**Kick-off: volumetric infusion pump**

Hospital wards need a portable pump that meters liquid from a hanging bag through a disposable line into a patient. Nurses use it at the bedside and keep it running while the patient is moved. We plan 30,000 a year.

**The line.** It is a plain PVC tube, 3.0 mm bore and 4.1 mm outside, with no fittings on the stretch inside the pump. The liquid touches nothing else. Nurses load it already connected at both ends.

**Delivery.** 0.1 to 1,000 ml/h, within 5%.

**Safety**
- Liquid must never run freely by gravity, whether the pump is stopped, without power or being unloaded.
- Line pressure stays under 4 bar, even if the electronics fail.
- The pump notices air in the line and a blockage on either side.

**Size and handling**
- At most 270 mm wide, 110 mm high and 260 mm deep, ready to hang on a pole.
- At most 2.2 kg. It is carried in one hand, and the grip takes a jerk of 75 N.
- It stands on a shelf or hangs on upright poles of 18 to 28 mm.
- Three pumps stack and lock together. Each can be loaded in the stack, and comes off after one press. One straight pole must serve all three.

**Power.** 100 to 240 V, class II, with the hospitals' two-core cords (IEC 60320 C17 connector). At least one hour without mains.

**Environment and standards.** Drips, spills and daily wiping: IP34. IEC 60601-1 applies.

**Our means.** We assemble and test in house. Our suppliers cover machining, sheet metal, casting, forging, extrusion, sintering, plastics and rubber, glass, springs, films, finishing, circuit boards and catalogue parts.

**Design reasoning**

**What the line dictates**

The liquid may touch only the tube, so the pump has to squeeze the tube from outside. The wall is (4.1 - 3.0) / 2 = 0.55 mm, so the line is shut when it is flattened to 1.1 mm.

A roller rotor is the obvious choice. It drags the tube along, though, and this tube has no collar to hold it. It also needs a loop, which is awkward with both ends connected. I choose a row of slides that press straight across the line. They don't pull it, and the nurse lays it in a straight channel.

**One row across the front**

From left to right the line passes an air sensor, a safety clamp, a pressure sensor, the slides, a second pressure sensor and a second clamp. That row runs from x = -90 to x = 113, about 203 mm. Upright, it would break the 110 mm height limit, so it lies across the front. The patient's end is on the left.

A door covers the row. Hinged at one side, it would sweep some 230 mm in front of the pump. Hinged along its lower edge, it folds down and opens 93 degrees.

**Twelve slides on one shaft**

Twelve slides stand 3.6 mm apart in two banks, each driven by an eccentric 30 degrees behind its neighbour. The throw of 1.9 mm gives a stroke of 3.8 mm. A withdrawn slide therefore leaves 1.1 + 3.8 = 4.9 mm, enough for the 4.1 mm line to reopen. The eccentrics run in windows in the slides and also draw them back, so no return springs are needed.

With an estimated mean section of 4.7 mm² over 12 x 3.6 = 43.2 mm, one turn delivers about 0.2 ml. At 1,000 ml/h the shaft turns at 16.7 / 0.2 = 83 rpm, and the motor at 208 rpm through 45:18 teeth.

The pinch needs up to 50 N x 1.9 mm = 0.095 N·m. Friction on the 16 mm eccentrics, taken at 0.2, adds 50 N x 0.2 x 8 mm = 0.08 N·m. The stepper gives 0.14 N·m at 1 A, so about 0.10 N·m at its 0.73 A limit, or 0.25 N·m at the camshaft.

Slides are acetal and eccentrics PA6, so unlike plastics rub. A 0.5 mm silicone membrane keeps spills out of the mechanism.

**A backing that yields**

Against a rigid door, a thick line would be crushed and a thin one would leak. The slides therefore press against a plate on two springs. The shut line lifts the plate 1.5 mm, which leaves each spring compressed by 4.9 mm at about 5.1 N/mm: 50 N together. When the line's pressure is too high, the plate gives way without any electronics. The plate swings about an axis parallel to the line, so every slide meets the same force.

Two hooks on a 1.5 mm stainless plate latch the door. The right one draws a sprung pin that pulls the door onto its stop. The hooks' flat lands carry the pumping force, so pumping cannot slide them open.

**No free flow, without power**

With the door latched, one slide always shuts the line. For the open door I compare a solenoid clamp with a spring clamp. The solenoid would draw power through the whole infusion. The spring clamp shuts by itself: 38 N at its tail, 22 mm from the pivot, gives about 19 N at the line, 45 mm away.

A cam on the hook plate holds this clamp open while the door is latched. Unlatching lets it shut within 6 mm of the hooks' travel, while the hooks hold the door for 7 mm. For loading, the thumb opens it until a rocker catches it. A small stepper trips the rocker before pumping starts. The second clamp's blade is lifted only by the door's last 4 degrees, and pinches again before the pressure plate lets go.

**A stack that leans**

In a straight stack, an opened door would reach at least 5 mm below the roof of the next pump. A taller gap would add height to every pump. Instead, each pump stands 8.4 mm further forward than the one below, and its door clears that roof's front edge.

The stack then leans by atan(8.4 / 90) = 5.3 degrees. The pole clamp's base is a wedge of 6.3 degrees, which makes up this lean and the rear wall's 1 degree of draft. One straight pole passes through all the clamps.

Toes under the case slide into grooves in the roof below. A sprung catch drops in behind a toe, and a button on the left releases it.

**Case, spills and power**

The two shells are PC-ABS V0 with 2.5 mm walls. The front wall, which holds the left latch pin, and the door liner, which holds the hinge pins, are PBT-GF30. A sponge cord seals the seam from the right front corner round the back to the catch. The catch, button, clamp and air sensor need openings, so whatever leaks in there runs out through ten drains in the floor.

The mains stays inside a bought class II supply with its own C18 inlet. The NiMH pack sits in a pocket behind the pole clamp's base. The handle is a 6 mm stainless rod screwed to both sides and to two lugs at the back.

**How the pieces are made**

At 30,000 a year, moulds pay for the shells, door, levers, slides and gears. They ask for even walls, draft and ribs in place of lumps. One eccentric serves all twelve places, so it needs one mould.

The hook plate, clamp blade and hinges are stamped. The camshaft is turned from hexagon bar, and the pole clamp is sawn from an extrusion. Its base is die-cast, then drilled and tapped. Flat gaskets, pads and the display pane are cut with steel-rule dies. The key foil is PET, formed warm and then routed.

Motor, supply, battery, display, sensors, bearings, pins and screws are bought.

**Order of assembly**

1. Fit the feet, battery, pole clamp, supply, socket and catch to the bottom housing.
2. Build the camshaft from the middle outward, close the pump unit and screw it in, then the safety clamp.
3. Fit the sensors, membrane and its frame to the housing front and set that in. Add the sprung pin's lever and the second clamp.
4. Hinge on the finished door.
5. Fit the handle, display, boards, pane and foil to the upper housing. Connect the cables and close the case with five screws from below.

**Check against the brief**

- Plain line, loaded while connected: met. The channel is open to the front and takes 4.1 mm.
- 0.1 to 1,000 ml/h: met in speed, with the motor at 208 rpm at the top and 0.1 / 0.2 x 2.5 = 1.25 turns an hour at the bottom. The torque for the top rate isn't shown: the camshaft needs up to 0.175 N·m, and what the stepper keeps of its 0.25 N·m at 208 rpm has to be measured, on the battery too. Accuracy within 5%: to be tested.
- No free flow: missed while loading and unloading, otherwise to be tested with filled lines. While the rocker holds the safety clamp open, only the second clamp guards the line, once it is pressed in under the blade. The rocker must go before release, so that the safety clamp shuts on the line as soon as the thumb lets go. How one hand then lays the line in and presses it under the blade, while the other holds the clamp open, has to be worked out. Taken out, the line is free of both clamps, and nothing in the pump makes the nurse shut it first; that has to be worked out too.
- Under 4 bar: to be tested. I estimate 3 bar, but the door's flex lowers the force, the line's wall matters, and there is no trimming screw. At 3 bar, 50 N takes 50 / 0.3 = 167 mm² of pressurised line, about the whole row. As the pinch nears the outlet, less line pushes on the plate and it yields later, so the peak over a turn must be worked out before release, and a trim for the springs with it.
- Air and blockage detection: to be tested.
- Size: met. 237 mm wide with a 28 mm pole gripped, 98 mm high and about 230 mm deep.
- Mass: met, about 1.9 kg.
- Carrying jerk: to be tested. 75 N over the 118 mm between the lugs puts about 104 MPa in the solid rod, but the tapped holes weaken it at the lugs.
- Shelf: met, but the door lever must be let go before the door is down: held out, it would reach about 13 mm below the shelf. Poles of 18 to 28 mm: met in reach, since the clamp's V and screw take 16 to 32 mm; the grip on a smooth pole is to be tested.
- Stack of three and common pole: met by geometry. One-press release: met on a shelf, missed on a pole. A pump slides back about 111 mm to leave its grooves, and the pole stands behind it. Before release, the grooves must open to the front and end at the back, with the catch ahead of a toe, which costs room at the panel's upper corners. The clamp's V must also move from the fixed jaw to the screw, since its lip reaches about 6 mm round the pole and the grooves allow no sidestep. Loading in the stack: missed, since the open door clears the panel below by only about 0.7 mm, and the catch leaves 0.8 mm of play. With the catch turned round, that play only moves the door away from the panel; the 0.7 mm is still to be tested.
- Mains and cord: met by the bought supply.
- One hour without mains: to be tested. The pack holds 7.2 V x 2 Ah = 14.4 Wh.
- IP34: to be tested. Four openings are drained, not sealed.
- IEC 60601-1: missed at the steel latch pins, which need a discharge wire. How it holds on a pressed-in pin, and where it leads in a pump without an earth, has to be worked out. The rest is to be tested, and the supply must be bought to the standard.

The model doesn't have these changes yet: it still has the rocker, the grooves open to the back, the catch behind a toe and the V on the fixed jaw, and it lacks the springs' trim and the discharge wire.

design.py (build123d, millimetres) builds the pieces and their assembly, and ends with product, the parts list, where each made piece names the folder of its shop programs. Its other words: bodies: what moves as one, the first standing still; joins: how the copies of a body hold; joints: a tree, each at 0 in the pose drawn; after: joints that move first; holds_by: the pair that keeps a setting, or hand, or load; stops: copies that meet at the end of a range; loops: pins that close a linkage; couples: gears, screws, belts and cables; followers: pushed along until they touch; springs: their two ends; cables: drawn only; order: each copy with the way it comes from, and how far; show: about six seconds of the product at work; comes_out: pulls right out; along: threaded on before the wire is fixed; carries: the load of its use; yearly: how many are made in a year; spec: the ratings, loads, sizes and flows of such a product. Part 1 of 3:

FILE: design.py
"""Volumetric infusion pump: a twelve-slide linear peristaltic pump behind a fold-down door."""
from functools import cache
from math import acos, atan, copysign, cos, degrees, pi, radians, sin, tan

from build123d import *


# Case; y = 0 is the wall behind the door
HALF, HEIGHT, SEAM, BACK, CORNER = 110, 98, 53, 146, 6
WALL, DRAFT, FLOOR = 2.5, 1, 8
DECK = FLOOR + WALL
UPPER_SIDE = [(110.6, 38), (109.3, 70.5, 200), (104.3, HEIGHT, 8)]
LOWER_SIDE = [(105.6, -5), (105.6, 16, 10), (109.3, 27, 40), (110.27, 63)]
EDGE_X, EDGE_Z, EDGE_R = (-17.5, 10.5), (46, 64.5), 30  # the S-shaped lower edge of the panel
BROW, LEAN = -19, 12
GROOVE_X, GROOVE_Z, LIP_X, LIP_END = 97.5, (89.3, 94.2), 102.3, 126
RAIL_X, TOE_X, TOE_Z, TOE_Y, FOOT_Y, FOOT_TONGUE = 103.2, 98, 3.5, ((23.5, 39.5), (114.5, 130.5)), (17, 108), 10  # toes
STACK_LEAD = 8.4  # a stacked pump stands so far forward, so that its door clears the roof below
TRAY_X, TRAY_Y, TRAY_DEPTH = 77, 50, 4
SCOOP_X, SCOOP_Y, SCOOP_Z, LUG_X = 50, 126, 72, (-59, 59)  # room for the fingers, and lugs under the handle
POSTS, POST_TOP = [(-87, 20), (93, 20), (-93, 130), (93, 130), (5, 106)], 83.5
HANDLE_D, HANDLE_X, HANDLE_END, HANDLE_Y, HANDLE_Z = 6, 112, 102.5, (75, 150), (83.5, 94.7)
HANDLE_PATH = [(x, HANDLE_Y[j], HANDLE_Z[k]) for x, j, k in ((HANDLE_END, 0, 0), (HANDLE_X, 0, 0), (HANDLE_X, 1, 0), (93, 1, 0), (74, 1, 1))]  # right half
HANDLE_TAPS = [(HANDLE_PATH[0], (1, 0, 0), 4.5), ((-HANDLE_END, *HANDLE_PATH[0][1:]), (-1, 0, 0), 4.5),
               *[((x, HANDLE_Y[1], HANDLE_Z[1] - HANDLE_D / 2), (0, 0, 1), 3.8) for x in LUG_X]]  # M3
BUTTON_Y, BUTTON_Z = (48, 89), (43.7, 64.2)
CATCH_X, CATCH_T, CATCH_SPRING, CATCH_HEEL, CATCH_SWING = -99.8, 3, (68.5, 46), 24.5, 2.5  # the catch tips about its heel
CATCH_Y = [TOE_Y[0][1] - STACK_LEAD + y for y in (0.8, 10.8)]  # the tooth stands just behind the front toe
TROUGH_Y, DAM_Y, DAM_H, DRAIN = (25, 95.5), (90.6, 92.1), 6, (2, 9)  # a dam stands before the supply
DRAINS = [(-54, 24), (41, 14)]  # what leaks past catch, button or clamp runs out through the floor
DRAINS += [(x, y - DRAIN[1] / 2) for y, row in ((TROUGH_Y[1] - 1.2, (-90,)), (DAM_Y[0] - 0.1, (-61, 14)), (BACK - 3.3, (-78, 0, 14, 76, 86)))
           for x in row]  # on a pole it runs aft: these end at the trough's end, at the dam, and at the rear wall in each bay
BUTTON_SCREWS = [(55, 50.5), (82, 50.5)]
PANEL = Plane((0, BROW, EDGE_Z[0]), (1, 0, 0), (0, -cos(radians(LEAN)), sin(radians(LEAN))))
REAR = Pos(0, BACK, SEAM) * Rot(-DRAFT, 0, 0) * Pos(0, 0, -22)  # the middle of the rear wall
SUPPLY_X, SOCKET_X, POLE_X, INLET_SCREWS, INLET_SEAL = -38, -78, 45, 40, 1.3
BATTERY, BATTERY_Z, BATTERY_END, FOAM = (44, 29.5, 52.5), 26.8, 145.3, 2.2  # six sleeved IEC R6 cells, in a pocket behind the pole clamp
FOAM_PAD, FOAM_SHEET = (36, 14, 2), 3  # width, height and corner
GASKET_T, INLET_GASKET, SENSOR_SEAL = 1.6, [(52, 31, 3), (30.2, 22.2, 2)], [(14, 9.6, 2.5), (11, 6.4, 1.4)]  # rims and windows
CORD_D, CORD_Z, CORD_IN, CORD_START = 1.5, SEAM + 2.5, 1.9, 6  # the seam's sponge cord, which the tongue squeezes to 1
CORD_GROOVE, CORD_LIP = CORD_D - 0.2, 1  # the upper housing's groove grips it
SPEAKER = Pos(105.3, 112, 69) * Rot(0, 84, 0)
PILOT, SMALL_PILOT, CLEAR = 2.4, 1.8, 3.2  # holes for 2.9 and 2.2 thread-forming screws

# Panel, in its own plane
FOIL, FOIL_MARGIN, PILLOW, KEY_D, KEY_PITCH, OK = 0.254, 1.2, 0.8, 11, 12.8, (-7.5, 30)
KEYS = [(OK[0] + i * KEY_PITCH, OK[1] + j * KEY_PITCH, KEY_D) for i, j in ((0, 1), (-1, 0), (0, 0), (1, 0), (0, -1))]
KEYS += [(x, OK[1] + j * KEY_PITCH, KEY_D) for x, j in ((29.5, 0), (29.5, 1), (42.3, 1), (64.8, 1))] + [(-96.8, 12.4, KEY_D), (89.4, 36.6, 17)]
WINDOW = ((-85, -32.5), (8.3, 48.3))
PANE, PANE_R, PANE_T = [(low - 1.2, high + 1.2) for low, high in WINDOW], 2.2, 1  # its rim lies in a rebate under the foil
DISPLAY, DISPLAY_T, LAMPS = ((-90, -30.5), (7, 49.7)), 2.3, [(-92, 38), (-92, 33)]  # a 2.4 inch module, its rim
PANEL_SCREWS, PANEL_HOLE, BOARD_GAP, BOARD_T = [(-97, 25), (-27.6, 14), (17, 36), (54, 36), (77, 36)], 2.4, 7, 1.6
DISPLAY_BOARD = [(-103.5, 7, 1), (-13.5, 7, 1), (10, 22.6, 1), (34.8, 22.6, 1), (34.8, 33, 1), (48, 33, 1), (48, 26, 1), (100, 26, 1),
                 (100, 41, 1), (93.5, 41, 1), (93.5, 50, 1), (-93.5, 50, 1), (-93.5, 41, 1), (-102, 41, 1)]
MAIN_BOARD, MAIN_HOLES = (150, 70), [(x, y) for x in (-62, 62) for y in (-28, 28)]  # carries the sensor inputs too
MAIN = Pos(0, 57, 83) * Rot(0, 180, 0)  # parts downward
PLUGS = {"supply": (49, 28), "socket": (35, 29), "motor": (20, 29), "battery": (-46, 29), "speaker": (-70, 16), "right sensors": (-70, -10),
         "panel": (24, -28), "left sensors": (70, -10), "actuator": (70, 13)}  # on the processor board; no two are alike
PANEL_PLUG, DISPLAY_PLUG = (-48, 42.5), (-58.75, 12)  # on the display board

# Line channel and what lies along it
LINE_Y, LINE_Z, CHANNEL = 1.1, 30.5, 4.6
GRIP, SENSOR_PAD = 3.4, -1  # the sensors squeeze the line to GRIP against the door's pads
AIR_X, AIR_Z, SENSOR_X, SENSOR_SCREWS = -90, (16.5, 43), (-13.4, 93.4), 11
AIR_BACK, AIR_ARM, AIR_BARB = 10, 0.8, 0.5  # the air sensor's back, and its snap hooks
HALL = ((-30.5, -24.5), (39.3, 43))
FRAME_W, FRAME_H, FRAME_DEPTH = 86, 27.4, 6.1
MEMBRANE_SEAT, FRAME_BOSS, EYE = FRAME_DEPTH - 1.5, 4.4, (4.8, 6.6)  # the membrane's bead runs round each of the frame's bosses in an eye
PINS = [(-76.2, -11), (39.5, -7)]
PIN_D, PIN_SEAT, PIN_DROP, DOWEL_SEAT = 5, 4.98, 7.5, 2.98  # seats for grooved pins
PIN_ROOM = ((PINS[1][0], PINS[1][1] - 0.6), PIN_D + 1.8)  # in which the right pin swings

# Pump, about the middle of its camshaft
PUMP_X, CAM_Y = 41, 33
PUMP = Pos(PUMP_X, CAM_Y, LINE_Z)
PITCH, THROW, PHASE, CAM_D, HEX, SKIN = 3.6, 1.9, 30, 16, 8, 0.5
HUB_D, DOG, SPACER = 11.6, 1.2, 2 * PITCH  # a dog that misses its gap lengthens the stack by more than its end play
TIP = 0.4  # the slides' foremost place
PLATEN, PINCH, PAD, PAD_Z = 0.3, 1.1, (21.8, 12.6), LINE_Z + 0.4  # the pressure plate's face at rest, and the shut line, which lifts it 1.5
PLATEN_HINGE, PLATEN_SWING, TRUNNION_D, TRUNNIONS = (-7.9, 46.3), 7.5, 3.6, (21, 24)
SLIDES = [(s * (k + 1.5) * PITCH) for s, ks in ((1, range(5, -1, -1)), (-1, range(6))) for k in ks]
BANK, FINGER, SLIDE_H = 4 * PITCH, 11.4, 24.8
REACH = CAM_Y - THROW - TIP
BANKS = [PUMP_X - BANK, PUMP_X + BANK]
FRAME_SCREWS = [(PUMP_X + x, LINE_Z + s * z) for x, z in ((-30.2, 6.5), (0, 10.3), (30.2, 6.5)) for s in (-1, 1)]  # behind the ridges that stop the door
BEARING_X, JOURNAL, END_D, SHAFT_ENDS, SHOULDERS = 29, 6.006, 5, (-47, 42.5), (-40, 37.5)
HEX_END, LAND, SHAFT_CHAMFER = BEARING_X - 1, HEX - 0.4, 0.4
PUMP_SCREWS = [(x, y) for x in (-33, 33) for y in (-17, 17)]
MODULE, WHEEL_TEETH, PINION_TEETH, GEAR_W, MESH = 0.8, 45, 18, 6, 15
GEAR_X = SHOULDERS[0] - GEAR_W
CENTRES = MODULE * (WHEEL_TEETH + PINION_TEETH) / 2
MOTOR = (CENTRES * cos(radians(MESH)), CENTRES * sin(radians(MESH)))
MOTOR_X, MOTOR_PLATE, MOTOR_SCREWS = -53, 2.8, [(-15.5, 15.5), (15.5, -15.5)]  # NEMA 17 flange
CHAMBER_TOP = SLIDE_H / 2 + 0.15 + 2.2
PIVOT_Y, PIVOT_Z, PIVOT_SEAT, PIVOT_BORE, LIMIT_SPRINGS, LIMIT_SWING = 13, 74, 3.98, 4.2, 27, 6.5
LIMIT_SPRING = PIVOT_Z - 5 - LINE_Z - CHAMBER_TOP

# Safety clamp. Its spring shuts it. The latched hooks hold it open by their cam, too little for the rocker to catch;
# the thumb presses it on into the rocker, which holds it for loading until the linear stepper trips it
CLAMP_X, JAW_Z, CLAMP_PIVOT, CAM_SWING, CLAMP_SWING = -54, 31.8, (46, 25), 4.2, 6.4
SHELF, CLAMP_SENSOR_Y, ACTUATOR_Y, EARS, TAIL_Y, TAIL_Z = 33, 28, 77, 14, 68, 17
CLAMP_SCREWS = [(CLAMP_X + s * EARS, y) for y in (CLAMP_SENSOR_Y, ACTUATOR_Y) for s in (-1, 1)]
ROCKER_PIVOT, ROCKER_SPRING, ROCKER_SWING, PLUNGER_TRAVEL, FLAG_Y = (83, 25), (89.7, 24), (-3, 8), 1.9, 21
TUNNEL = [(-56.6, 16, 1), (-33.5, 16, 2), (-33.5, 27, 4), (-40, 38.6, 2), (-50, 38.6, 1), (-51.3, 41, 1), (-56.6, 41, 1)]

# Door, drawn shut
HINGE_Y, HINGE_Z, HINGE_X, HINGE_W, HINGE_SCREW = -7, 15, (-73, 20, 62), 12, 11
HINGE_T, CURL, LEAF, LEAF_HOLE = 1.5, 1.6, HINGE_SCREW - HINGE_Y + 5, (0, HINGE_SCREW - HINGE_Y)
DOOR_IN, DOOR_RIM, DOOR_OUT, DOOR_LOW, DOOR_DROP = -3.5, -16.2, -19, 9.6, 2.2
DOOR_SCREWS = [(-65, 25), (-26, 25), (9, 39.5), (PUMP_X, 18), (70, 42), (103.5, 30)]
OPENING, HUMP, EAR_Z = (-91.5, 94), (19, 96), 38.5
PLATE_T, PLATE_DROP, BEAD_Y = 1.5, 3.9, -10
LEVER_AT, LEVER_TIP, LEVER_Z, CRANK, CRANK_Z, LEVER_SWING = (79, -14.6), 102, (44, 56), 9.8, (50.6, 58.6), 120
CRANK_AT = (LEVER_AT[0] - CRANK * sin(radians(LEVER_SWING / 2)), LEVER_AT[1] + CRANK * cos(radians(LEVER_SWING / 2)))
HOOK_TRAVEL = 2 * (LEVER_AT[0] - CRANK_AT[0])
CAM_X, CAM_AT, CAM_W = (-61.5, -50.5), (-10.3, 35), 6  # the safety clamp's cam and the axis of its spring
CAM_STUDS, STUD_D, STUD_HEAD = [(x, -13.3) for x in (-64, -52.5)], 2, (3.4, 0.45)  # their heads just show under the cover's flange
PEG_AT, MAGNET_AT = (-13.5, 58), (-27.5, 38.4)
DOOR_SWING = 93
OPEN = Pos(0, HINGE_Y, HINGE_Z) * Rot(DOOR_SWING, 0, 0) * Pos(0, -HINGE_Y, -HINGE_Z)
# The right hook draws its sprung pin out 1.1, which holds the door on its stop; the left one backs it up with 0.5 of play.
# Its land holds for the first 7 of the hooks' travel, and the cam lets the safety clamp shut within 6
HOOK_PLATE = [(-90, -6, 0.8), (-87, -8, 2), (-73.4, -8, 2.5), (-73.4, -16, 0.8), (76, -16, 0.8), (76, -1.9, 0.8), (CRANK_AT[0] + 1.7, -1.9, 0.8),
              (CRANK_AT[0] + 1.7, -11.6, 1.5), (CRANK_AT[0] - 1.7, -11.6, 1.5), (CRANK_AT[0] - 1.7, -1.9, 0.8), (46, -1.9, 2), (43, 1.2, 2), (28.5, 1.2, 1),
              (25.8, -1.3, 0.8), (31.6, -5.6, 2), (42.6, -5.6, 2.5), (42.6, -11.4, 2.5), (21, -11.4, 1), (17.5, -6.2, 1), (-27.5, -6.2, 1),
              (-29.5, -10, 1), (-31.5, -10, 1), (-36, -6.2, 1), (-67, -6.2, 2), (-70, -3.8, 2), (-87, -3.8, 1)]

# Second clamp, on the right side. The door's last 4 degrees lift the blade off the line; the pressure plate pinches it for 5.5
COVER_X, BLADE_X, BLADE_T, BLADE_HOLE, BLADE_SWING, BLADE_SPRING_Z, ANVIL = (110.3, 119.5), 113.5, 1.5, 6.15, 11.5, 36, 28.5
COVER_SCREWS = [(17, 21), (16, 47)]  # the blade turns on the first
COVER = [(-10, 12, 5), (28, 12, 10), (28, 62, 10), (-5, 62, 2), (-10, 37.5, 1), (5.5, 37.5, 5), (5.5, ANVIL, 1), (-3, ANVIL, 2), (-10, 26.8, 1)]
COVER_ROOM = [(-8, 14, 1), (26, 14, 8), (26, 60, 8), (-3.4, 60, 1), (-6.8, 43), (-12, 43), (-12, 30), (4.4, 30), (4.4, 26.3), (-2.8, 26.3), (-12, 24.6), (-12, 16), (-8, 16)]
BLADE = [(-8.5, 17.2, 0.8), (12, 17.2, 3), (14, 15.4, 3), (22.6, 15.4, 5), (22.6, 25.5, 5), (9, 32.4, 1), (9, 34.6), (13, 34.6, 0.8), (13, 37.4, 0.8), (9, 37.4), (9, 40, 0.8),
         (-3, 40, 5), (-9.2, 38.5, 1), (-8.6, 32.6, 0.8), (-2.5, ANVIL - 0.05, 1), (6.5, ANVIL + 0.45, 0.8), (6.5, 19.8, 2), (-8.5, 19.8, 0.8)]

# Pole clamp, for poles of 16 to 32. With the pump in hand, it turns on a wedge that leans as a stack does, so that one pole lies in the clamps of all its pumps
POLE_H, POLE_FLOOR, SPINDLE_Y, SPINDLE_TIP, SPINDLE_L, SPINDLE_END, NUT_X = 44, 9.9, 32, 0, 52, 19, (28, 40)
BASE, BASE_T, BASE_SEAT, BASE_SEAL, POLE_TILT = (79, 45), 12, 6.5, 1.4, DRAFT + degrees(atan(STACK_LEAD / (HEIGHT - FLOOR)))
WEDGE = Rot(POLE_TILT, 0, 0) * Pos(0, BASE_T, 0)
SHOULDER, THRUST_WASHER, SWIVEL_PLAY, SPOT_D = 10, (8.1, 15, 1.5), 0.15, 16  # the ISO 7379 shoulder is up to 0.25 longer, the washer up to 0.05 thinner
SPOT_FLOOR = SHOULDER - THRUST_WASHER[2] - SWIVEL_PLAY  # the floor is faced to this under the washer
BASE_SHEET, BOSS_ROOM = 2, 9  # the foam under the base
INDEX_AT, INDEX_PIN, INDEX_THREAD, INDEX_DEPTH = (17.5, 14), 4, 15, 4.2
INDEX_HOLES = [tuple(Vector(INDEX_AT).rotate(Axis.Z, 90 * k))[:2] for k in range(4)]
FIXING_PLATE, FIXING_T, KNURL_D = [(23.6, 12.2, 2), (23.6, -20.3, 2), (36.5, -20.3, 2), (36.5, 21.7, 3)], 4, 6.2
POLE_SCREWS = [(x, z) for x in (-31, 31) for z in (-13, 13)]
POLE_SECTION = [(-34, 0, 1), (NUT_X[1], 0, 1), (NUT_X[1], 42, 3), (NUT_X[0], 42, 2), (NUT_X[0], POLE_FLOOR, 2), (-20, POLE_FLOOR, 1.5), (-20, 20, 2), (-27, SPINDLE_Y, 2),
                (-18.5, 47, 1), (-24, 50, 2), (-34, 38, 6)]

# Coil springs: wire, outside, active coils, free length, fitted length
SPRINGS = {"limit": (0.8, 6.6, 12, 31, LIMIT_SPRING), "clamp": (1.2, 8.5, 7, 21.7, SHELF - TAIL_Z), "rocker": (0.5, 5.5, 6, 12.5, SHELF - ROCKER_SPRING[1]),
           "blade": (0.8, 5.6, 11, 22, 17), "button": (0.6, 5.5, 6, 17, 12), "platen": (1, 8, 5, 17.4, PLATEN - WALL - DOOR_RIM), "hook": (0.5, 5.5, 20, 46, 31)}
CUT, KEEP = Mode.SUBTRACT, Mode.INTERSECT


def outline(corners, inset=0):
    """A face through corners (u, v) or (u, v, radius)."""
    with BuildSketch() as sketch:
        Polygon(*[c[:2] for c in corners], align=None)
        for c in corners:
            if len(c) > 2 and c[2]:
                fillet(sketch.vertices().sort_by_distance((*c[:2], 0))[0], c[2])
        if inset:
            offset(amount=-inset, kind=Kind.INTERSECTION)
    return sketch.face()


def rect(u, v, r=0):
    return [(u[0], v[0], r), (u[1], v[0], r), (u[1], v[1], r), (u[0], v[1], r)]


def span(middle, size):
    return middle - size / 2, middle + size / 2


def both(side):
    """A right half outline and its mirror image."""
    return side + [(-x, *rest) for x, *rest in reversed(side)]


def raised(face, axis, start, end, taper):
    """A face drawn square to the axis at start and extruded to end, narrowing by the taper. Its (u, v) are (y, z), (x, z) or (x, y)."""
    with BuildPart() as pad:
        extrude(face, abs(end - start))
        if taper:
            draft(pad.faces().filter_by(Plane.XY, reverse=True), Plane.XY, taper)
    plane = {"x": Plane.YZ.offset(start), "y": Plane.XZ.offset(-start), "z": Plane.XY.offset(start)}[axis]
    return plane * (pad.solid().mirror(Plane.XY) if (end < start) != (axis == "y") else pad.solid())


def slab(axis, start, end, corners, taper=DRAFT, inset=0):
    return raised(outline(corners, inset), axis, start, end, taper)


def block(axis, start, end, u, v, r=0, taper=DRAFT):
    return slab(axis, start, end, rect(sorted(u), sorted(v), r), taper)


def peg(axis, start, end, at, d, taper=DRAFT):
    return raised(Face(Wire.make_circle(d / 2, Plane((*at, 0)))), axis, start, end, taper)


def bore(axis, start, end, at, d):
    return peg(axis, start, end, at, d, 0)


def sheet(corners, thickness, holes=(), d=0, window=None):
    """A flat piece."""
    with BuildPart() as piece:
        with BuildSketch():
            add(outline(corners))
            if window:
                add(outline(window), mode=CUT)
        extrude(amount=thickness)
        if holes:
            with Locations(*holes):
                Hole(d / 2)
    return piece.part


def centred(width, height, r=0):
    return rect(span(0, width), span(0, height), r)


def edge(x0, x1, drop):
    """The panel's lower edge from x0 to x1, lowered by drop."""
    shift = drop * tan(atan((EDGE_Z[1] - EDGE_Z[0]) / (EDGE_X[1] - EDGE_X[0])) / 2)
    low, high = EDGE_Z[0] - drop, EDGE_Z[1] - drop
    return [(x0, low), (EDGE_X[0] + shift, low, EDGE_R + drop), (EDGE_X[1] + shift, high, EDGE_R - drop), (x1, high)]


def band(x0, x1, top, bottom):
    return edge(x0, x1, bottom) + edge(x0, x1, top)[::-1]


def below(x0, x1, drop):
    return [(x1, 0), (x0, 0)] + edge(x0, x1, drop)


def channel(x0, x1, width=CHANNEL + 0.6):
    """The groove that takes the 4.1 mm line."""
    floor = LINE_Y + CHANNEL / 2
    return slab("x", x0, x1, [(-5, LINE_Z - width / 2), (floor, LINE_Z - CHANNEL / 2, 2.2), (floor, LINE_Z + CHANNEL / 2, 2.2), (-5, LINE_Z + width / 2)], 0)


def cheeks(x0, x1):
    """The rounded cheeks above and below the line where it leaves on the left."""
    return [slab("x", x0, x1, [(1, LINE_Z + s * 2.4), (-2, LINE_Z + s * 2.6, 1.2), (-2, LINE_Z + s * 7.5, 2), (1, LINE_Z + s * 12)], 0) for s in (-1, 1)]


# Housings

@cache
def upper_body(inset):
    lean = tan(radians(LEAN))
    with BuildPart() as body:
        add(slab("y", -30, BACK + 10, both(UPPER_SIDE), 0, inset))
        add(slab("x", -120, 120, [(BROW - 8 * lean, 38), (BACK + 0.6, 38), (BACK - 0.7, 70.5, 150), (BACK - 10, 110), (BROW + 64 * lean, 110)], 0, inset), mode=KEEP)
        rear = body.edges().filter_by(lambda e: e.bounding_box().min.Y > BACK - 16)
        fillet(rear.filter_by(lambda e: abs(e.center().X) > 50 or e.center().Z > HEIGHT - inset - 0.1), CORNER - inset)
    return body.part

def tray(inset):
    """The shallow tray in the roof, open to the rear, where it dips in front of the handle."""
    with BuildPart() as dish:
        for z, run in ((HEIGHT - TRAY_DEPTH - inset, 8), (HEIGHT + 1 - inset, -2)):
            out = inset / 4 - run
            add(Pos(0, 0, z) * outline(rect((-TRAY_X - out, TRAY_X + out), (TRAY_Y - out, BACK + 60 + out), 26 + out)))
        loft(ruled=True)
        add(block("z", SCOOP_Z - inset, HEIGHT, span(0, 2 * (SCOOP_X + inset)), (SCOOP_Y - inset, BACK + 40), 8 + inset, -5))
    return dish.part


def foil_outline(margin):
    rise = 1 / cos(radians(LEAN))
    low = [(x, (z - EDGE_Z[0]) * rise, *r) for x, z, *r in edge(-HALF + margin - 0.2, HALF - margin - 0.5, -margin)]
    top = both([(109.3 - margin, 27.5, 60), (104.45 - margin, (HEIGHT - EDGE_Z[0]) * rise - margin, 8 - margin)])
    return [(*low[0], 1), *low[1:3], (*low[3], 1), *top]

def groove(s):
    """What the stacking groove and the handle's pocket take out of one side."""
    return [block("x", s * 108, s * GROOVE_X, (-0.2, BACK + 5), GROOVE_Z), bore("x", s * 104, s * (HANDLE_END - WALL - 0.05), (HANDLE_Y[0], HANDLE_Z[0]), CLEAR),
            block("x", s * 108, s * HANDLE_END, span(HANDLE_Y[0], 6.5), (HANDLE_Z[0] - 3.25, GROOVE_Z[0] + 4), 3.2)]


def button_window():
    (y0, y1), (z0, z1), play = BUTTON_Y, BUTTON_Z, 0.25
    return slab("x", -112, -104, [(y0 - play, z0 - play, 2.2), (y1 + play, z0 - play, 2.2), (y1 + 0.4, SEAM), (y1 + play, z1 + 0.6, 2.2), (y0 - play, z1 + 0.6, 2.2), (y0 - 0.4, SEAM)], 0)


def within_seam(inset, low, top, taper=0):
    """What lies further than inset from the sides and the back, at the seam."""
    return block("z", low, top, span(0, 2 * (HALF - inset)), (-30, BACK - inset), CORNER - inset, taper)


def under_upper():
    """All that lies under the upper housing's rim."""
    return [slab("y", -60, -3, below(-140, 140, 0), 0), block("z", 0, SEAM, (-140, 140), (-3, 190), taper=0), block("z", 0, EDGE_Z[1], (100, 140), (-4, 0), taper=0), button_window()]


@cache
def upper_moulding():
    with BuildPart() as room:
        add(upper_body(WALL))
        add(tray(WALL), mode=CUT)
        for s in (-1, 1):
            add(block("z", HEIGHT, GROOVE_Z[0] - WALL, (s * (GROOVE_X - WALL), s * 120), (-WALL, BACK + 5)), mode=CUT)
            add(block("z", GROOVE_Z[0], HANDLE_Z[0] - 5.5, (s * (HANDLE_END - WALL), s * 120), span(HANDLE_Y[0], 11.5), taper=0.5), mode=CUT)
        add(SPEAKER * block("z", 0, 4, (-20, 12), (-12, 12), taper=-20), mode=CUT)  # flat seat for the speaker
        for x, v in PANEL_SCREWS:
            add(PANEL * block("z", -1, -BOARD_GAP, span(x, 5.2), (v - 3, 60), 1.5, 4), mode=CUT)
        for x, y in POSTS:
            add(peg("z", HEIGHT, POST_TOP, (x, y), 6.4), mode=CUT)
        for x, y in MAIN_HOLES:
            add(peg("z", HEIGHT, MAIN.position.Z, (x, MAIN.position.Y + y), 6.4), mode=CUT)
        add(block("z", SEAM + 1, 85, (-120, 120), (CORD_START - 2, 160), taper=0.5)
            - within_seam(CORD_IN + CORD_GROOVE / 2 + CORD_LIP, SEAM + 1, 85, 0.5), mode=CUT)  # the inner lip of the gasket's groove
        add([PANEL * block("z", -1, -WALL - 2, span(x, 2), (43, 60), taper=4) for x in (DISPLAY[0][0] - 1.1, DISPLAY[0][1] + 1.1)], mode=CUT)  # ribs that place the display
    with BuildPart() as shell:
        add(upper_body(0))
        fillet(shell.faces().sort_by(Axis.Y)[0].edges().filter_by(lambda e: e.center().Z > 40), 0.8)
        add([block("z", HANDLE_Z[1] - HANDLE_D / 2, HANDLE_Z[1] - HANDLE_D / 2 - 3, span(x, 14), (BACK - 8, HANDLE_Y[1] + 5), 2) for x in LUG_X])
        brace = slab("x", -70, 70, [(BACK - 8, 70), (HANDLE_Y[1] + 4, HANDLE_Z[1] - 7), (HANDLE_Y[1] + 4, HANDLE_Z[1] - 5), (BACK - 8, HANDLE_Z[1] - 5)], 0)
        add([brace & block("y", BACK - 8, BACK + 10, span(x + s * 5.4, 2.6), (60, 100), taper=0.6) for x in LUG_X for s in (-1, 1)])
        add([room.part, tray(0)], mode=CUT)
        add(under_upper(), mode=CUT)
        outer, inner = [within_seam(CORD_IN + s * CORD_GROOVE / 2, SEAM, CORD_Z + 0.5) for s in (-1, 1)]
        add((outer - inner) & block("z", SEAM, HEIGHT, (-120, 120), (CORD_START - 0.5, 160), taper=0), mode=CUT)  # the gasket's groove
        add(block("z", SCOOP_Z - 1, SEAM, span(POLE_X - 10, 1.8), (BACK - 10, BACK - 3.2), taper=0.5))  # keeps the fixing plate in its slot
        for s in (-1, 1):
            add(groove(s), mode=CUT)
            add([block("x", s * 110, s * LIP_X, (-0.2, BACK + 5), (GROOVE_Z[0] + 1, 110)), block("x", s * 110, s * GROOVE_X, (LIP_END, BACK + 5), (GROOVE_Z[0] + 1, 110))], mode=CUT)
        add([bore("z", 80, HANDLE_Z[1], (x, HANDLE_Y[1]), CLEAR) for x in LUG_X], mode=CUT)
        add(block("z", 84, GROOVE_Z[1] - 0.2, (CATCH_X - 0.5, -93), (CATCH_Y[0] - 0.4, CATCH_Y[1] + 0.4)), mode=CUT)
        stop = CATCH_X + CATCH_T + (GROOVE_Z[1] - 0.5 - CATCH_HEEL) * sin(radians(CATCH_SWING))
        add(block("z", HEIGHT - 2, GROOVE_Z[0], (stop, stop + 4), span(sum(CATCH_Y) / 2, 1.6), taper=0.5))  # stops the catch when its tooth is clear
        for k in range(-2, 3):  # speaker grille
            add(block("x", 112, 104, span(SPEAKER.position.Y, 11), span(SPEAKER.position.Z + 2.8 * k, 1.6), 0.5), mode=CUT)
        add(PANEL * slab("z", 0.1, -FOIL, foil_outline(FOIL_MARGIN - 0.25), LEAN + 1), mode=CUT)
        add(PANEL * block("z", 0, -WALL - 0.05, *WINDOW, 1.5, LEAN + 1), mode=CUT)
        add(PANEL * block("z", -FOIL, -FOIL - PANE_T, *[(low - 0.35, high + 0.35) for low, high in PANE], 2.5, LEAN + 1), mode=CUT)
        add([PANEL * peg("z", 0, -WALL - 0.05, (x, v), d, LEAN + 1) for places, d in ((KEYS, 10.4), (LAMPS, 3.4)) for x, v, *_ in places], mode=CUT)
        for x, y, z in [(*at, POST_TOP) for at in POSTS] + [(x, MAIN.position.Y + y, MAIN.position.Z) for x, y in MAIN_HOLES]:
            add(peg("z", z, HEIGHT - 2 - TRAY_DEPTH * (abs(x) < TRAY_X and y > TRAY_Y), (x, y), PILOT, 0.5), mode=CUT)
    return shell.part


def make_upper_housing():
    with BuildPart() as housing:
        add(upper_moulding())
        add([PANEL * bore("z", 0, -BOARD_GAP, at, SMALL_PILOT) for at in PANEL_SCREWS], mode=CUT)
    return housing.part


@cache
def lower_body(inset):
    with BuildPart() as body:
        add(slab("y", -30, BACK + 10, both(LOWER_SIDE), 0, inset))
        add(REAR * block("y", -inset, 30, (-120, 120), (-60, 60), taper=0), mode=CUT)
        fillet(body.edges().filter_by(lambda e: e.bounding_box().min.Y > BACK - 10 and abs(e.center().X) > 50), CORNER - inset)
        split(bisect_by=Plane.XY.offset(FLOOR + inset if inset else 1))
    return body.part


def battery_pocket():
    width, height, length = BATTERY
    return block("y", BACK + 1, BATTERY_END - length - FOAM, span(POLE_X, width + 2.6), span(BATTERY_Z, height + 2.6), 2, 0.7)


def toe_rooms():
    """The room over the front and the rear toes, where the lips of the pump below run."""
    return [[block("y", start, end, (s * (TOE_X - 0.5), s * (RAIL_X + 0.55)), (TOE_Z - 0.3, FLOOR + 0.45), taper=0.5) for s in (-1, 1)] for start, end in ((-3, TOE_Y[0][1]), (BACK + 2, TOE_Y[1][0]))]


@cache
def make_bottom_housing():
    with BuildPart() as tub:
        add(lower_body(0))
        stop = opened(0, HINGE_Y + FLOOR - HINGE_Z, DOOR_LOW)[1]  # the open door rests against the floor's front edge
        add(slab("x", -120, 120, [(-40, 0), (STACK_LEAD, 0), (STACK_LEAD, FLOOR - 2), (0, FLOOR - 2), (0, FLOOR - 1), (stop, FLOOR), (stop, DECK), (0, DECK), (0, 70), (-40, 70)], 0), mode=CUT)
        add([part & lower_body(0) for part in (*cheeks(-112, -100), slab("x", -112, -100, [(1, 42), (-2.9, EDGE_Z[0] - 1), (-2.9, SEAM), (1, SEAM)], 0))])
        add(slab("x", 104, COVER_X[0], [(0.1, 12), *COVER[1:3], (0.1, 62)]) - block("x", 112, 104, (2.2, 25.8), (14.2, 60), 7.8))  # rim for the second clamp
        add([peg("x", 105.5, BLADE_X - 0.2, at, 9) for at in COVER_SCREWS] + [bore("x", 108, BLADE_X + BLADE_T + 0.2, at, 6) for at in COVER_SCREWS])
        add([block("x", s * 105, s * 106.8, (56, 68), (1, 11), 2, 10) for s in (-1, 1)])
        split(bisect_by=Plane.XY.offset(SEAM), keep=Keep.BOTTOM)
        add([block("z", SEAM, SEAM + 2, span(0, 2 * HALF - 2.8), (-10, BACK - 1.4), CORNER - 1.4, 0)])  # the tongue that presses the gasket
        add([lower_body(WALL) & block("z", 0, SEAM, (-120, 120), (-40, 160), taper=0), block("z", SEAM, SEAM + 3, span(0, 2 * HALF - 4.8), (-20, BACK - 2.4), CORNER - 2.4, 0),
             block("z", SEAM, SEAM + 3, (-120, 120), (-20, CORD_START), taper=0)], mode=CUT)
        add(block("z", 0, FLOOR, span(0, 2 * RAIL_X + 0.2), (-40, 160)), mode=CUT)
        add([channel(-112, -100), channel(100, 112)], mode=CUT)
        for s in (-1, 1):
            add([block("z", TOE_Z + 0.3, 1, (s * TOE_X, s * 104), y, taper=0) for y in TOE_Y])  # toes that slide into the grooves of the pump below
            add([block("x", s * 108, s * 102, span(y, FOOT_TONGUE), (TOE_Z, FLOOR), taper=0) for y in FOOT_Y], mode=CUT)
        add([room for pair in toe_rooms() for room in pair], mode=CUT)
        seat = CATCH_X + CATCH_T + SPRINGS["button"][4]  # a trough round the catch, with a cradle for its spring
        add([block("z", DECK, SEAM, (seat - 0.31, seat + 1.9), TROUGH_Y, taper=0.5), *[block("z", DECK, SEAM, (-110, seat + 1.5), span(y, 2.2), taper=0.5) & lower_body(1) for y in TROUGH_Y]])
        add([block("z", DECK, CATCH_SPRING[1] + up, (seat - 3, seat + 1), span(CATCH_SPRING[0] + y, 2), taper=0.5) for y, up in ((-3.7, 3), (0, -2.9), (3.7, 3))])
        add([peg("z", DECK, POST_TOP, at, 12) for at in POSTS])
        add([peg("z", FLOOR, POST_TOP - WALL, at, 9) for at in POSTS] + [bore("z", POST_TOP - 3, POST_TOP, at, CLEAR) for at in POSTS], mode=CUT)
        for x, y in PUMP_SCREWS:
            add(peg("z", DECK, LINE_Z - WALL, (PUMP_X + x, CAM_Y + y), 7.7))
            add(peg("z", LINE_Z - WALL, DECK, (PUMP_X + x, CAM_Y + y), 2.9, 0.5), mode=CUT)
        for at in CLAMP_SCREWS:
            add(peg("z", DECK, SHELF, at, 6.8))
            add([peg("z", start, end, at, d, 0.5) for start, end, d in ((SHELF, SHELF - 8, PILOT), (FLOOR, SHELF - 10, 3.4))], mode=CUT)
        for x in HINGE_X:
            add(block("z", DECK, HINGE_Z - CURL - HINGE_T, span(x, HINGE_W), (0.5, HINGE_SCREW + 6), 1, 0))
            add([bore("z", FLOOR, DECK - 0.05, (x, HINGE_SCREW), 7), bore("z", FLOOR, HINGE_Z, (x, HINGE_SCREW), CLEAR)], mode=CUT)
        add(block("z", DECK, BATTERY_Z + BATTERY[1] / 2 + 3.4, span(POLE_X, BATTERY[0] + 7.6), (BATTERY_END - BATTERY[2] - FOAM - 2.7, BACK + 9), 3) & lower_body(1))
        gusset = slab("x", -110, 110, [(110, DECK), (BACK, DECK), (BACK, SEAM - 2), (BACK - 12, SEAM - 2)], 0) & lower_body(1)  # braces the pole clamp
        add([gusset & block("z", DECK, SEAM, span(POLE_X + s * 37.7, 2.2), (90, 150), taper=0.5) for s in (-1, 1)])
        slot = block("z", SEAM, DECK, span(POLE_X, 70), (BACK - WALL - FIXING_T - 1.4, BACK), taper=0.5) & lower_body(WALL)  # for the fixing plate
        slot -= block("z", 0, BATTERY_Z, span(POLE_X, BATTERY[0] + 2), (0, BACK), taper=0)
        add([battery_pocket(), slot, block("y", 95, 85, span(POLE_X, 9), span(BATTERY_Z + 10.5, 6), 2)], mode=CUT)
        add(slab("y", BACK - 1.5, BACK + 8, [(SUPPLY_X + x, z) for x, z in ((-25, 43), (0, 47), (25, 43), (25, 45.3), (0, 49.3), (-25, 45.3))]))  # sheds drips beside the inlet
        for y in (BUTTON_Y[0] - 1.2, BUTTON_Y[1] + 1.2):  # ribs that guide the button and stop the catch
            add(block("z", DECK, SEAM, (-110, CATCH_X + 0.31), span(y, 2), taper=0.5) & lower_body(1))
        for y in (BUTTON_Y[0] + 6, BUTTON_Y[1] - 6):  # notched ribs for its heel
            add(block("z", DECK, CATCH_HEEL + 3.5, (-110, CATCH_X + 6), span(y, 2), taper=0.5) & lower_body(1))
            add(block("z", CATCH_HEEL + 4, CATCH_HEEL - 0.3, (CATCH_X - 0.3, CATCH_X + CATCH_T + 0.45), span(y, 3)), mode=CUT)
        add(block("z", DECK, DECK + DAM_H, (seat + 1, POLE_X - BATTERY[0] / 2 - 2), DAM_Y, taper=0.5))  # from the trough to the battery's pocket
        add([block("z", DECK, FLOOR, span(x, DRAIN[0]), span(y, DRAIN[1]), 0.8) for x, y in DRAINS], mode=CUT)
        add([button_window(), block("z", SEAM, SEAM + 3, (-112, -104), (BUTTON_Y[0] - 3, BUTTON_Y[1] + 3), taper=0)], mode=CUT)
        add([bore("x", 120, 108.3, at, PILOT) for at in COVER_SCREWS], mode=CUT)
        holes = [((POLE_X + x, z), 4.4) for x, z in POLE_SCREWS] + [((SUPPLY_X + s * INLET_SCREWS / 2, 0), CLEAR) for s in (-1, 1)] + [((SOCKET_X, 0), 8.2)]
        add([REAR * bore("y", 1, -WALL - 0.5, at, d) for at, d in holes] + [REAR * block("y", 1, -WALL - 0.5, span(SUPPLY_X, 30.4), span(0, 22.4), 2, 0)], mode=CUT)
    return tub.part


@cache
def make_housing_front():
    side = [(102.9, DECK + 0.1), (102.9, 16.4, 12.7), (106.6, 27.4, 37)]
    rim = side + [(107.25, SEAM)] + edge(-107.1, 106.6, -1.2)[::-1] + both(side)[3:]
    frame_x, frame_z = span(PUMP_X, FRAME_W + 0.3), span(LINE_Z, FRAME_H + 0.3)
    with BuildPart() as front:
        add(slab("y", WALL, 0, rim, 0))
        add(slab("y", 0, BROW, band(-106.9, 106.5, -1.2, 1.3), 0.5))  # ceiling
        add(block("y", WALL, BROW, span(PINS[0][0], 9), (EDGE_Z[0], 50.5), 1, 0.5))
        split(bisect_by=PANEL.offset(-WALL - 0.2), keep=Keep.BOTTOM)
        add([part & slab("y", -3, 6, rim, 0) for part in (*cheeks(-110, AIR_X - 9.4), block("y", WALL, FRAME_DEPTH, (-110, 110), span(LINE_Z, 10), taper=0))])
        add(block("y", WALL, FRAME_DEPTH + 2, span(PUMP_X, FRAME_W + 4.5), span(LINE_Z, FRAME_H + 4.5), 4))
        add(block("y", WALL, 6.5, (15, 90.5), (45, 65.6), 3))
        add(slab("y", WALL, 14, TUNNEL, inset=-2.2))
        add([peg("y", WALL, 7.4, (x, LINE_Z + s * SENSOR_SCREWS), 4.8) for x in SENSOR_X for s in (-1, 1)])
        for x in HINGE_X:  # lugs that clamp the hinges
            add(block("y", WALL, HINGE_SCREW + 3.5, span(x, 6.4), (HINGE_Z - CURL - 0.1, 21.8), taper=0.5))
            add([block("z", 0, HINGE_Z - CURL, span(x, HINGE_W + 0.4), (-1, 20), taper=0), bore("z", HINGE_Z - 2, 22, (x, HINGE_SCREW), PILOT)], mode=CUT)
        add(block("y", 0, 4, (17.6, 88), (48.5, 63.1), 3.5, 20), mode=CUT)  # pocket for the door's right hook
        add([channel(-110, 110), channel(AIR_X + 9, -29, 12)], mode=CUT)
        add(block("y", 0, FRAME_DEPTH, frame_x, frame_z, 3.1, 0.5), mode=CUT)
        add([block("y", 5, 9, span(x, 6 * PITCH + 0.8), span(LINE_Z, FINGER + 0.8), 0.5, 0) for x in BANKS], mode=CUT)
        add([bore("y", 5, 9, at, PANEL_HOLE) for at in FRAME_SCREWS], mode=CUT)
        add([slab("y", 0, 15, TUNNEL, 0.5), block("y", 0, 1, (-56.6, -34.7), (33.9, 42), 1.2, 10)], mode=CUT)
        add([block("y", -3, 1.2, span(AIR_X, 18.3), AIR_Z, 3, 0), block("y", 0, 6, span(AIR_X, 15.3), (AIR_Z[0] + 1.5, AIR_Z[1] - 1.5), 1, 0.5)], mode=CUT)
        add([block("y", 0, 6, span(x, 11.4), span(LINE_Z, 6.8), 1.5) for x in SENSOR_X] + [block("y", 0, WALL, *HALL, 0.6, 0)], mode=CUT)
        add([bore("y", 8, 1.3, (x, LINE_Z + s * SENSOR_SCREWS), SMALL_PILOT) for x in SENSOR_X for s in (-1, 1)], mode=CUT)
        add(block("y", WALL, -6.5, span(PINS[0][0], 5), (EDGE_Z[0] + 0.8, 48.8), taper=0.5), mode=CUT)
        add([bore("z", 40, 52, PINS[0], PIN_SEAT), bore("z", 60, 68, *PIN_ROOM)], mode=CUT)
    return front.part


def pillows(drop):
    """The key foil's face, lowered by drop, with all that lies behind it."""
    with BuildPart() as form:
        add(block("z", -drop, -5, (-120, 120), (-8, 62), taper=0))
        add([peg("z", -drop, PILLOW - drop, (x, v), d - drop, 35) for x, v, d in KEYS])
        fillet(form.edges().group_by(Axis.Z)[-1], 1.2 - drop)
    return form.part


def make_key_foil():
    with BuildPart() as foil:
        add(pillows(0))
        add(pillows(FOIL), mode=CUT)
        add(slab("z", -1, 2, foil_outline(FOIL_MARGIN), 0), mode=KEEP)
        add(block("z", -1, 2, *WINDOW, 1.5, 0), mode=CUT)
    return foil.part

def make_membrane_frame():
    seat = MEMBRANE_SEAT
    with BuildPart() as frame:
        add(block("y", WALL, 0, span(PUMP_X, FRAME_W), span(LINE_Z, FRAME_H), 3, 0))
        add([block("y", WALL, seat, span(PUMP_X, 57), span(LINE_Z, 18), 2, 0), block("y", WALL, seat, span(PUMP_X, FRAME_W), span(LINE_Z, 8.6), taper=0)])
        for x, width in ((PUMP_X - 34.5, 15), (PUMP_X, 4), (PUMP_X + 34.5, 15)):  # ridges that guide the line and stop the door
            for s in (-1, 1):
                ridge = slab("x", *span(x, width), [(0, LINE_Z + s * 2.4), (DOOR_IN - 0.8, LINE_Z + s * 2.8, 0.8), (DOOR_IN - 0.8, LINE_Z + s * 4.8, 1), (0, LINE_Z + s * 7.6)], 0)
                add(ridge & block("y", 0, -5, span(x, width), span(LINE_Z, 30), taper=10))
        add(channel(-10, 90), mode=CUT)
        add([block("y", 0, 5, span(x, 23.7), span(LINE_Z, 13.7), 1.4) for x in BANKS], mode=CUT)
        for at in FRAME_SCREWS:  # bosses, screwed hard onto the recess's floor from behind, set the frame's depth and the bead's squeeze
            add([bore("y", WALL, seat, at, EYE[1]), peg("y", seat, FRAME_DEPTH, at, FRAME_BOSS)])
            add(peg("y", FRAME_DEPTH, 1, at, SMALL_PILOT, 0.5), mode=CUT)
    return frame.part


def make_membrane():
    seat, face = MEMBRANE_SEAT, TIP - SKIN
    with BuildPart() as skin:
        add(block("y", seat, FRAME_DEPTH + 0.4, span(PUMP_X, 57), span(LINE_Z, 18), 2, 0))
        add(block("y", FRAME_DEPTH + 0.4, seat + 1, span(PUMP_X, 54.6), span(LINE_Z, 15.6), 1, 5), mode=CUT)  # leaves a sealing bead
        add([bore("y", seat, FRAME_DEPTH + 0.4, at, EYE[1]) for at in FRAME_SCREWS])
        add([bore("y", seat, FRAME_DEPTH + 0.4, at, EYE[0]) for at in FRAME_SCREWS], mode=CUT)
        add([block("y", seat, face, span(x, 23.3), span(LINE_Z, 13.3), 1.2, 0) for x in BANKS])
        fillet(skin.edges().group_by(Axis.Y)[0], 0.7)
        add([block("y", seat + 1, TIP, span(x, 22.3), span(LINE_Z, 12.3), 0.7, 0) for x in BANKS], mode=CUT)
    return skin.part


def make_handle():
    with BuildPart() as handle:
        with BuildLine() as path:
            FilletPolyline(*both(HANDLE_PATH), radius=HANDLE_D)
        with BuildSketch(Plane(HANDLE_PATH[0], z_dir=(1, 0, 0))):
            Circle(HANDLE_D / 2)
        sweep(path=path.wire())
        for at, way, depth in HANDLE_TAPS:
            add([Plane(at, z_dir=way) * bore("z", -1, end, (0, 0), d) for d, end in ((3, depth), (2.5, depth + 0.8))], mode=CUT)
    return handle.part


def make_seam_gasket():
    """Pressed into the upper housing's groove, from the right front corner to the catch's trough"""
    x, y = HALF - CORD_IN, BACK - CORD_IN
    with BuildPart() as cord:
        with BuildLine() as path:
            FilletPolyline((x, CORD_START), (x, y), (-x, y), (-x, BUTTON_Y[1] + 3), radius=CORNER - CORD_IN)
        with BuildSketch(Plane((x, CORD_START, 0), z_dir=(0, 1, 0))):
            Circle(CORD_D / 2)
        sweep(path=path.wire())
    return cord.part


def make_display_window():
    return sheet(rect(*PANE, PANE_R), PANE_T)


def make_foam_pad():
    """Backs the display, and the battery's end; squeezed to FOAM"""
    return sheet(centred(*FOAM_PAD), FOAM_SHEET)


def make_inlet_gasket():
    return sheet(centred(*INLET_GASKET[0]), GASKET_T, [(s * INLET_SCREWS / 2, 0) for s in (-1, 1)], CLEAR, centred(*INLET_GASKET[1]))


def make_sensor_seal():
    return sheet(centred(*SENSOR_SEAL[0]), GASKET_T, window=centred(*SENSOR_SEAL[1]))


def make_foot():
    with BuildPart() as foot:
        add(block("x", 0, 2.2, span(0, 27), (0, 9.5), 2.5, 0))
        fillet(foot.edges().group_by(Axis.X)[-1], 1.2)
        add(block("x", 0, -2.4, span(0, 16), (0, 1), taper=0))
        half = FOOT_TONGUE / 2
        tongue = [(half, 0), (half, -2.1), (half + 0.6, -2.1), (half, -3.1)]  # its barbs catch behind the rail
        add(slab("z", TOE_Z, FLOOR, [(x, y) for y, x in both(tongue)], 0))
    return foot.part


def make_release_button():
    with BuildPart() as button:
        add(block("x", CATCH_X, -HALF - 0.2, BUTTON_Y, BUTTON_Z, 2, 0.5))
        fillet(button.edges().group_by(Axis.X)[0], 0.6)
        add(block("x", CATCH_X, -HALF + 1.8, (BUTTON_Y[0] + 2, BUTTON_Y[1] - 2), (BUTTON_Z[0] + 2, BUTTON_Z[1] - 2), 1), mode=CUT)
        add([peg("x", -HALF + 1.8, CATCH_X, at, 4.8) for at in BUTTON_SCREWS])
        add([bore("x", CATCH_X, CATCH_X - 7.6, at, SMALL_PILOT) for at in BUTTON_SCREWS], mode=CUT)
    return button.part


def make_stack_catch():
    """Stands in the left stacking groove until the button pushes it in. All but its tooth is"""
    back, top = CATCH_X + CATCH_T, GROOVE_Z[1] - 0.5
    with BuildPart() as catch:
        add(slab("x", CATCH_X, back, [(CATCH_Y[0], 64, 3), (43, 46, 3), (50, 46, 2), (50, CATCH_HEEL, 1), (87, CATCH_HEEL, 1), (87, 46, 2), (92, 46, 2), (92, 64, 2), (54, 64, 4),
                                      (CATCH_Y[1], 80, 3), (CATCH_Y[1], top), (CATCH_Y[0], top)], 0))
        add(slab("z", GROOVE_Z[0], top, [(CATCH_X, CATCH_Y[1] - 6), (CATCH_X + 2.2, CATCH_Y[1]), (CATCH_X, CATCH_Y[1])], 0), mode=CUT)  # lead-in
        add(peg("x", back, back + SPRINGS["button"][4] - 1.6, CATCH_SPRING, 4, 0.5))
        add([bore("x", CATCH_X, back, at, PANEL_HOLE) for at in BUTTON_SCREWS], mode=CUT)
    return catch.part


# Pump

def pump_half():
    """What frame and cover have in common: the slides' chambers and the bearing seats, above the parting."""
    with BuildPart() as half:
        add([block("z", 0, WALL, (-37, 37), (-21, 21), 3, 0), block("z", 0, WALL, (-27.5, 27.5), (FRAME_DEPTH + 2 - CAM_Y, 0), taper=0)])
        for s in (-1, 1):
            width = span(s * BANK, 6 * PITCH + 4.7)
            add([block("z", WALL, CHAMBER_TOP, width, (-15.5, 15.5), 2), block("z", WALL, FINGER / 2 + 2.35, width, (FRAME_DEPTH + 2 - CAM_Y, 0))])
            add(bore("x", s * 26, s * 37, (0, 0), 24))
        add(bore("x", -3, 3, (0, 0), 15.4))
        for s in (-1, 1):
            width = span(s * BANK, 6 * PITCH + 0.3)
            add([block("z", 0, SLIDE_H / 2 + 0.15, width, (-13.3, 13.3), taper=0.5), block("z", 0, FINGER / 2 + 0.15, width, (-30, 0), taper=0.5)], mode=CUT)
            add([bore("x", s * (BEARING_X - 0.15), s * (BEARING_X + 6.15), (0, 0), 19), bore("x", s * BEARING_X, s * 40, (0, 0), 15)], mode=CUT)  # seat for a 626 bearing
        add(bore("x", *span(0, len(SLIDES) * PITCH + SPACER + DOG + 0.5), (0, 0), HUB_D + 0.4), mode=CUT)
        add([bore("x", -30, 30, (0, 0), 10.2)] + [bore("z", 0, WALL, at, 3.8) for at in PUMP_SCREWS], mode=CUT)
        split(bisect_by=Plane.XY)
    return half.part


def make_pump_frame():
    plate_y, plate_z = span(MOTOR[0], 43), span(MOTOR[1], 43)
    with BuildPart() as frame:
        add(pump_half().mirror(Plane.XY))
        add(slab("z", 0, -WALL, [(-36, 18), (0, 18), (-20, plate_y[1], 3), (MOTOR_X + 1, plate_y[1]), (MOTOR_X + 1, 34), (-36, 34, 1)], 0))
        add(bore("z", 0, -WALL, PUMP_SCREWS[1], 3.8), mode=CUT)
        for z in plate_z:  # motor plate
            add(block("z", 0, z, (MOTOR_X - 1, MOTOR_X + MOTOR_PLATE), plate_y, taper=0.5))
        add(block("z", 0, plate_z[0], (MOTOR_X, -22), (plate_y[1] - 2.3, plate_y[1]), taper=0.5))
        split(bisect_by=Plane.YZ.offset(MOTOR_X))
        add([bore("x", MOTOR_X, MOTOR_X + 3.5, MOTOR, 22.1)] + [bore("x", MOTOR_X, MOTOR_X + 3.5, (MOTOR[0] + y, MOTOR[1] + z), CLEAR) for y, z in MOTOR_SCREWS], mode=CUT)
    return frame.part


def make_pump_cover():
    y, z = PIVOT_Y - CAM_Y, PIVOT_Z - LINE_Z
    with BuildPart() as cover:
        add(pump_half())
        for s in (-1, 1):  # cheeks for the pressure lever's pivot, studs for its springs
            cheek = slab("x", s * 18, s * 24, [(y - 4.7, 7), (-14, 7), (-14, CHAMBER_TOP - 1), (10, CHAMBER_TOP - 1), (y + 2.5, z + 5, 4), (y - 4.2, z + 5, 4)], 0)
            add(cheek & block("z", 0, 60, (s * 19.3, s * 22.9), (-40, 40), taper=0.5))
            add(peg("z", CHAMBER_TOP, CHAMBER_TOP + 11, (s * BANK, y + LIMIT_SPRINGS), 4.5))
        hood = block("z", 0, 22.5, (GEAR_X - 1, -36.6), (-22, 13), taper=0.5) + block("z", 0, 22.5, (GEAR_X - 1, -39.6), (0, 33), taper=0.5)  # keeps the leads out of the gears
        add(hood - block("z", 0, 20.3, (GEAR_X - 2, -39.2), (-19.8, 34), taper=0.5))
        add([bore("x", -30, 30, (y, z), PIVOT_SEAT), bore("x", -40, -36, (0, 0), 8)], mode=CUT)
    return cover.part


def make_pressure_lever():
    """Carries the right latch pin, and draws the latched door onto its stop with 50 N. Its origin is on the pivot."""
    x, y = PINS[1][0] - PUMP_X, PINS[1][1] - PIVOT_Y
    stud = LIMIT_SPRING - 11 - LIMIT_SPRINGS * sin(radians(LIMIT_SWING)) - 0.1
    nose = EDGE_Z[1] + 1.15 - PIVOT_Z
    with BuildPart() as lever:
        add(slab("z", -5, -2.5, [(x - 3.8, y - 3.8, 3.7), (x + 3.8, y - 3.8, 3.7), (x + 3.8, -12, 2), (19.4, -6, 1), (19.4, 32, 1), (-19.4, 32, 1), (-19.4, -6, 1), (x - 3.8, -12, 2)], 0))
        add(slab("x", -20, 20, [(y - 3.9, -6), (y - 2.9, -2.5), (y - 5, -2.5)], 0), mode=CUT)  # leans with the panel
        add([peg("z", -5, nose, (x, y), 7.4), block("z", -5, nose + 0.8, span(x, 4), (y, -7))])
        for s in (-1, 1):
            add(slab("x", s * 16, s * 20, [(-6, -3), (31, -3), (31, -1), (3, 4.5, 4), (-5.7, 4.5, 4)], 0) & block("z", -2.5, 6, (s * 17, s * 19.3), (-10, 40)))
            add([block("z", -2.5, 0.3, span(s * 6, 1.6), (4, 30), taper=0), peg("z", -5, -5 - stud, (s * BANK, LIMIT_SPRINGS), 4.5)])
        add([block("z", -2.5, 0.3, (-18, 18), span(v, 1.6), taper=0) for v in (4, 17)])
        add([bore("x", -25, 25, (0, 0), PIVOT_BORE), bore("z", -10, 0, (x, y), PIN_SEAT)], mode=CUT)
    return lever.part


def make_camshaft():
    with BuildPart() as shaft:
        with BuildSketch():
            RegularPolygon(HEX / 2, 6, major_radius=False)
        extrude(amount=HEX_END, both=True)
        add([bore("z", -BEARING_X, BEARING_X, (0, 0), LAND), bore("z", *SHOULDERS, (0, 0), JOURNAL), bore("z", *SHAFT_ENDS, (0, 0), END_D)])  # both ends are knurled
        chamfer(shaft.edges().group_by(Axis.Z)[0] + shaft.edges().group_by(Axis.Z)[-1], SHAFT_CHAMFER)
    return shaft.part
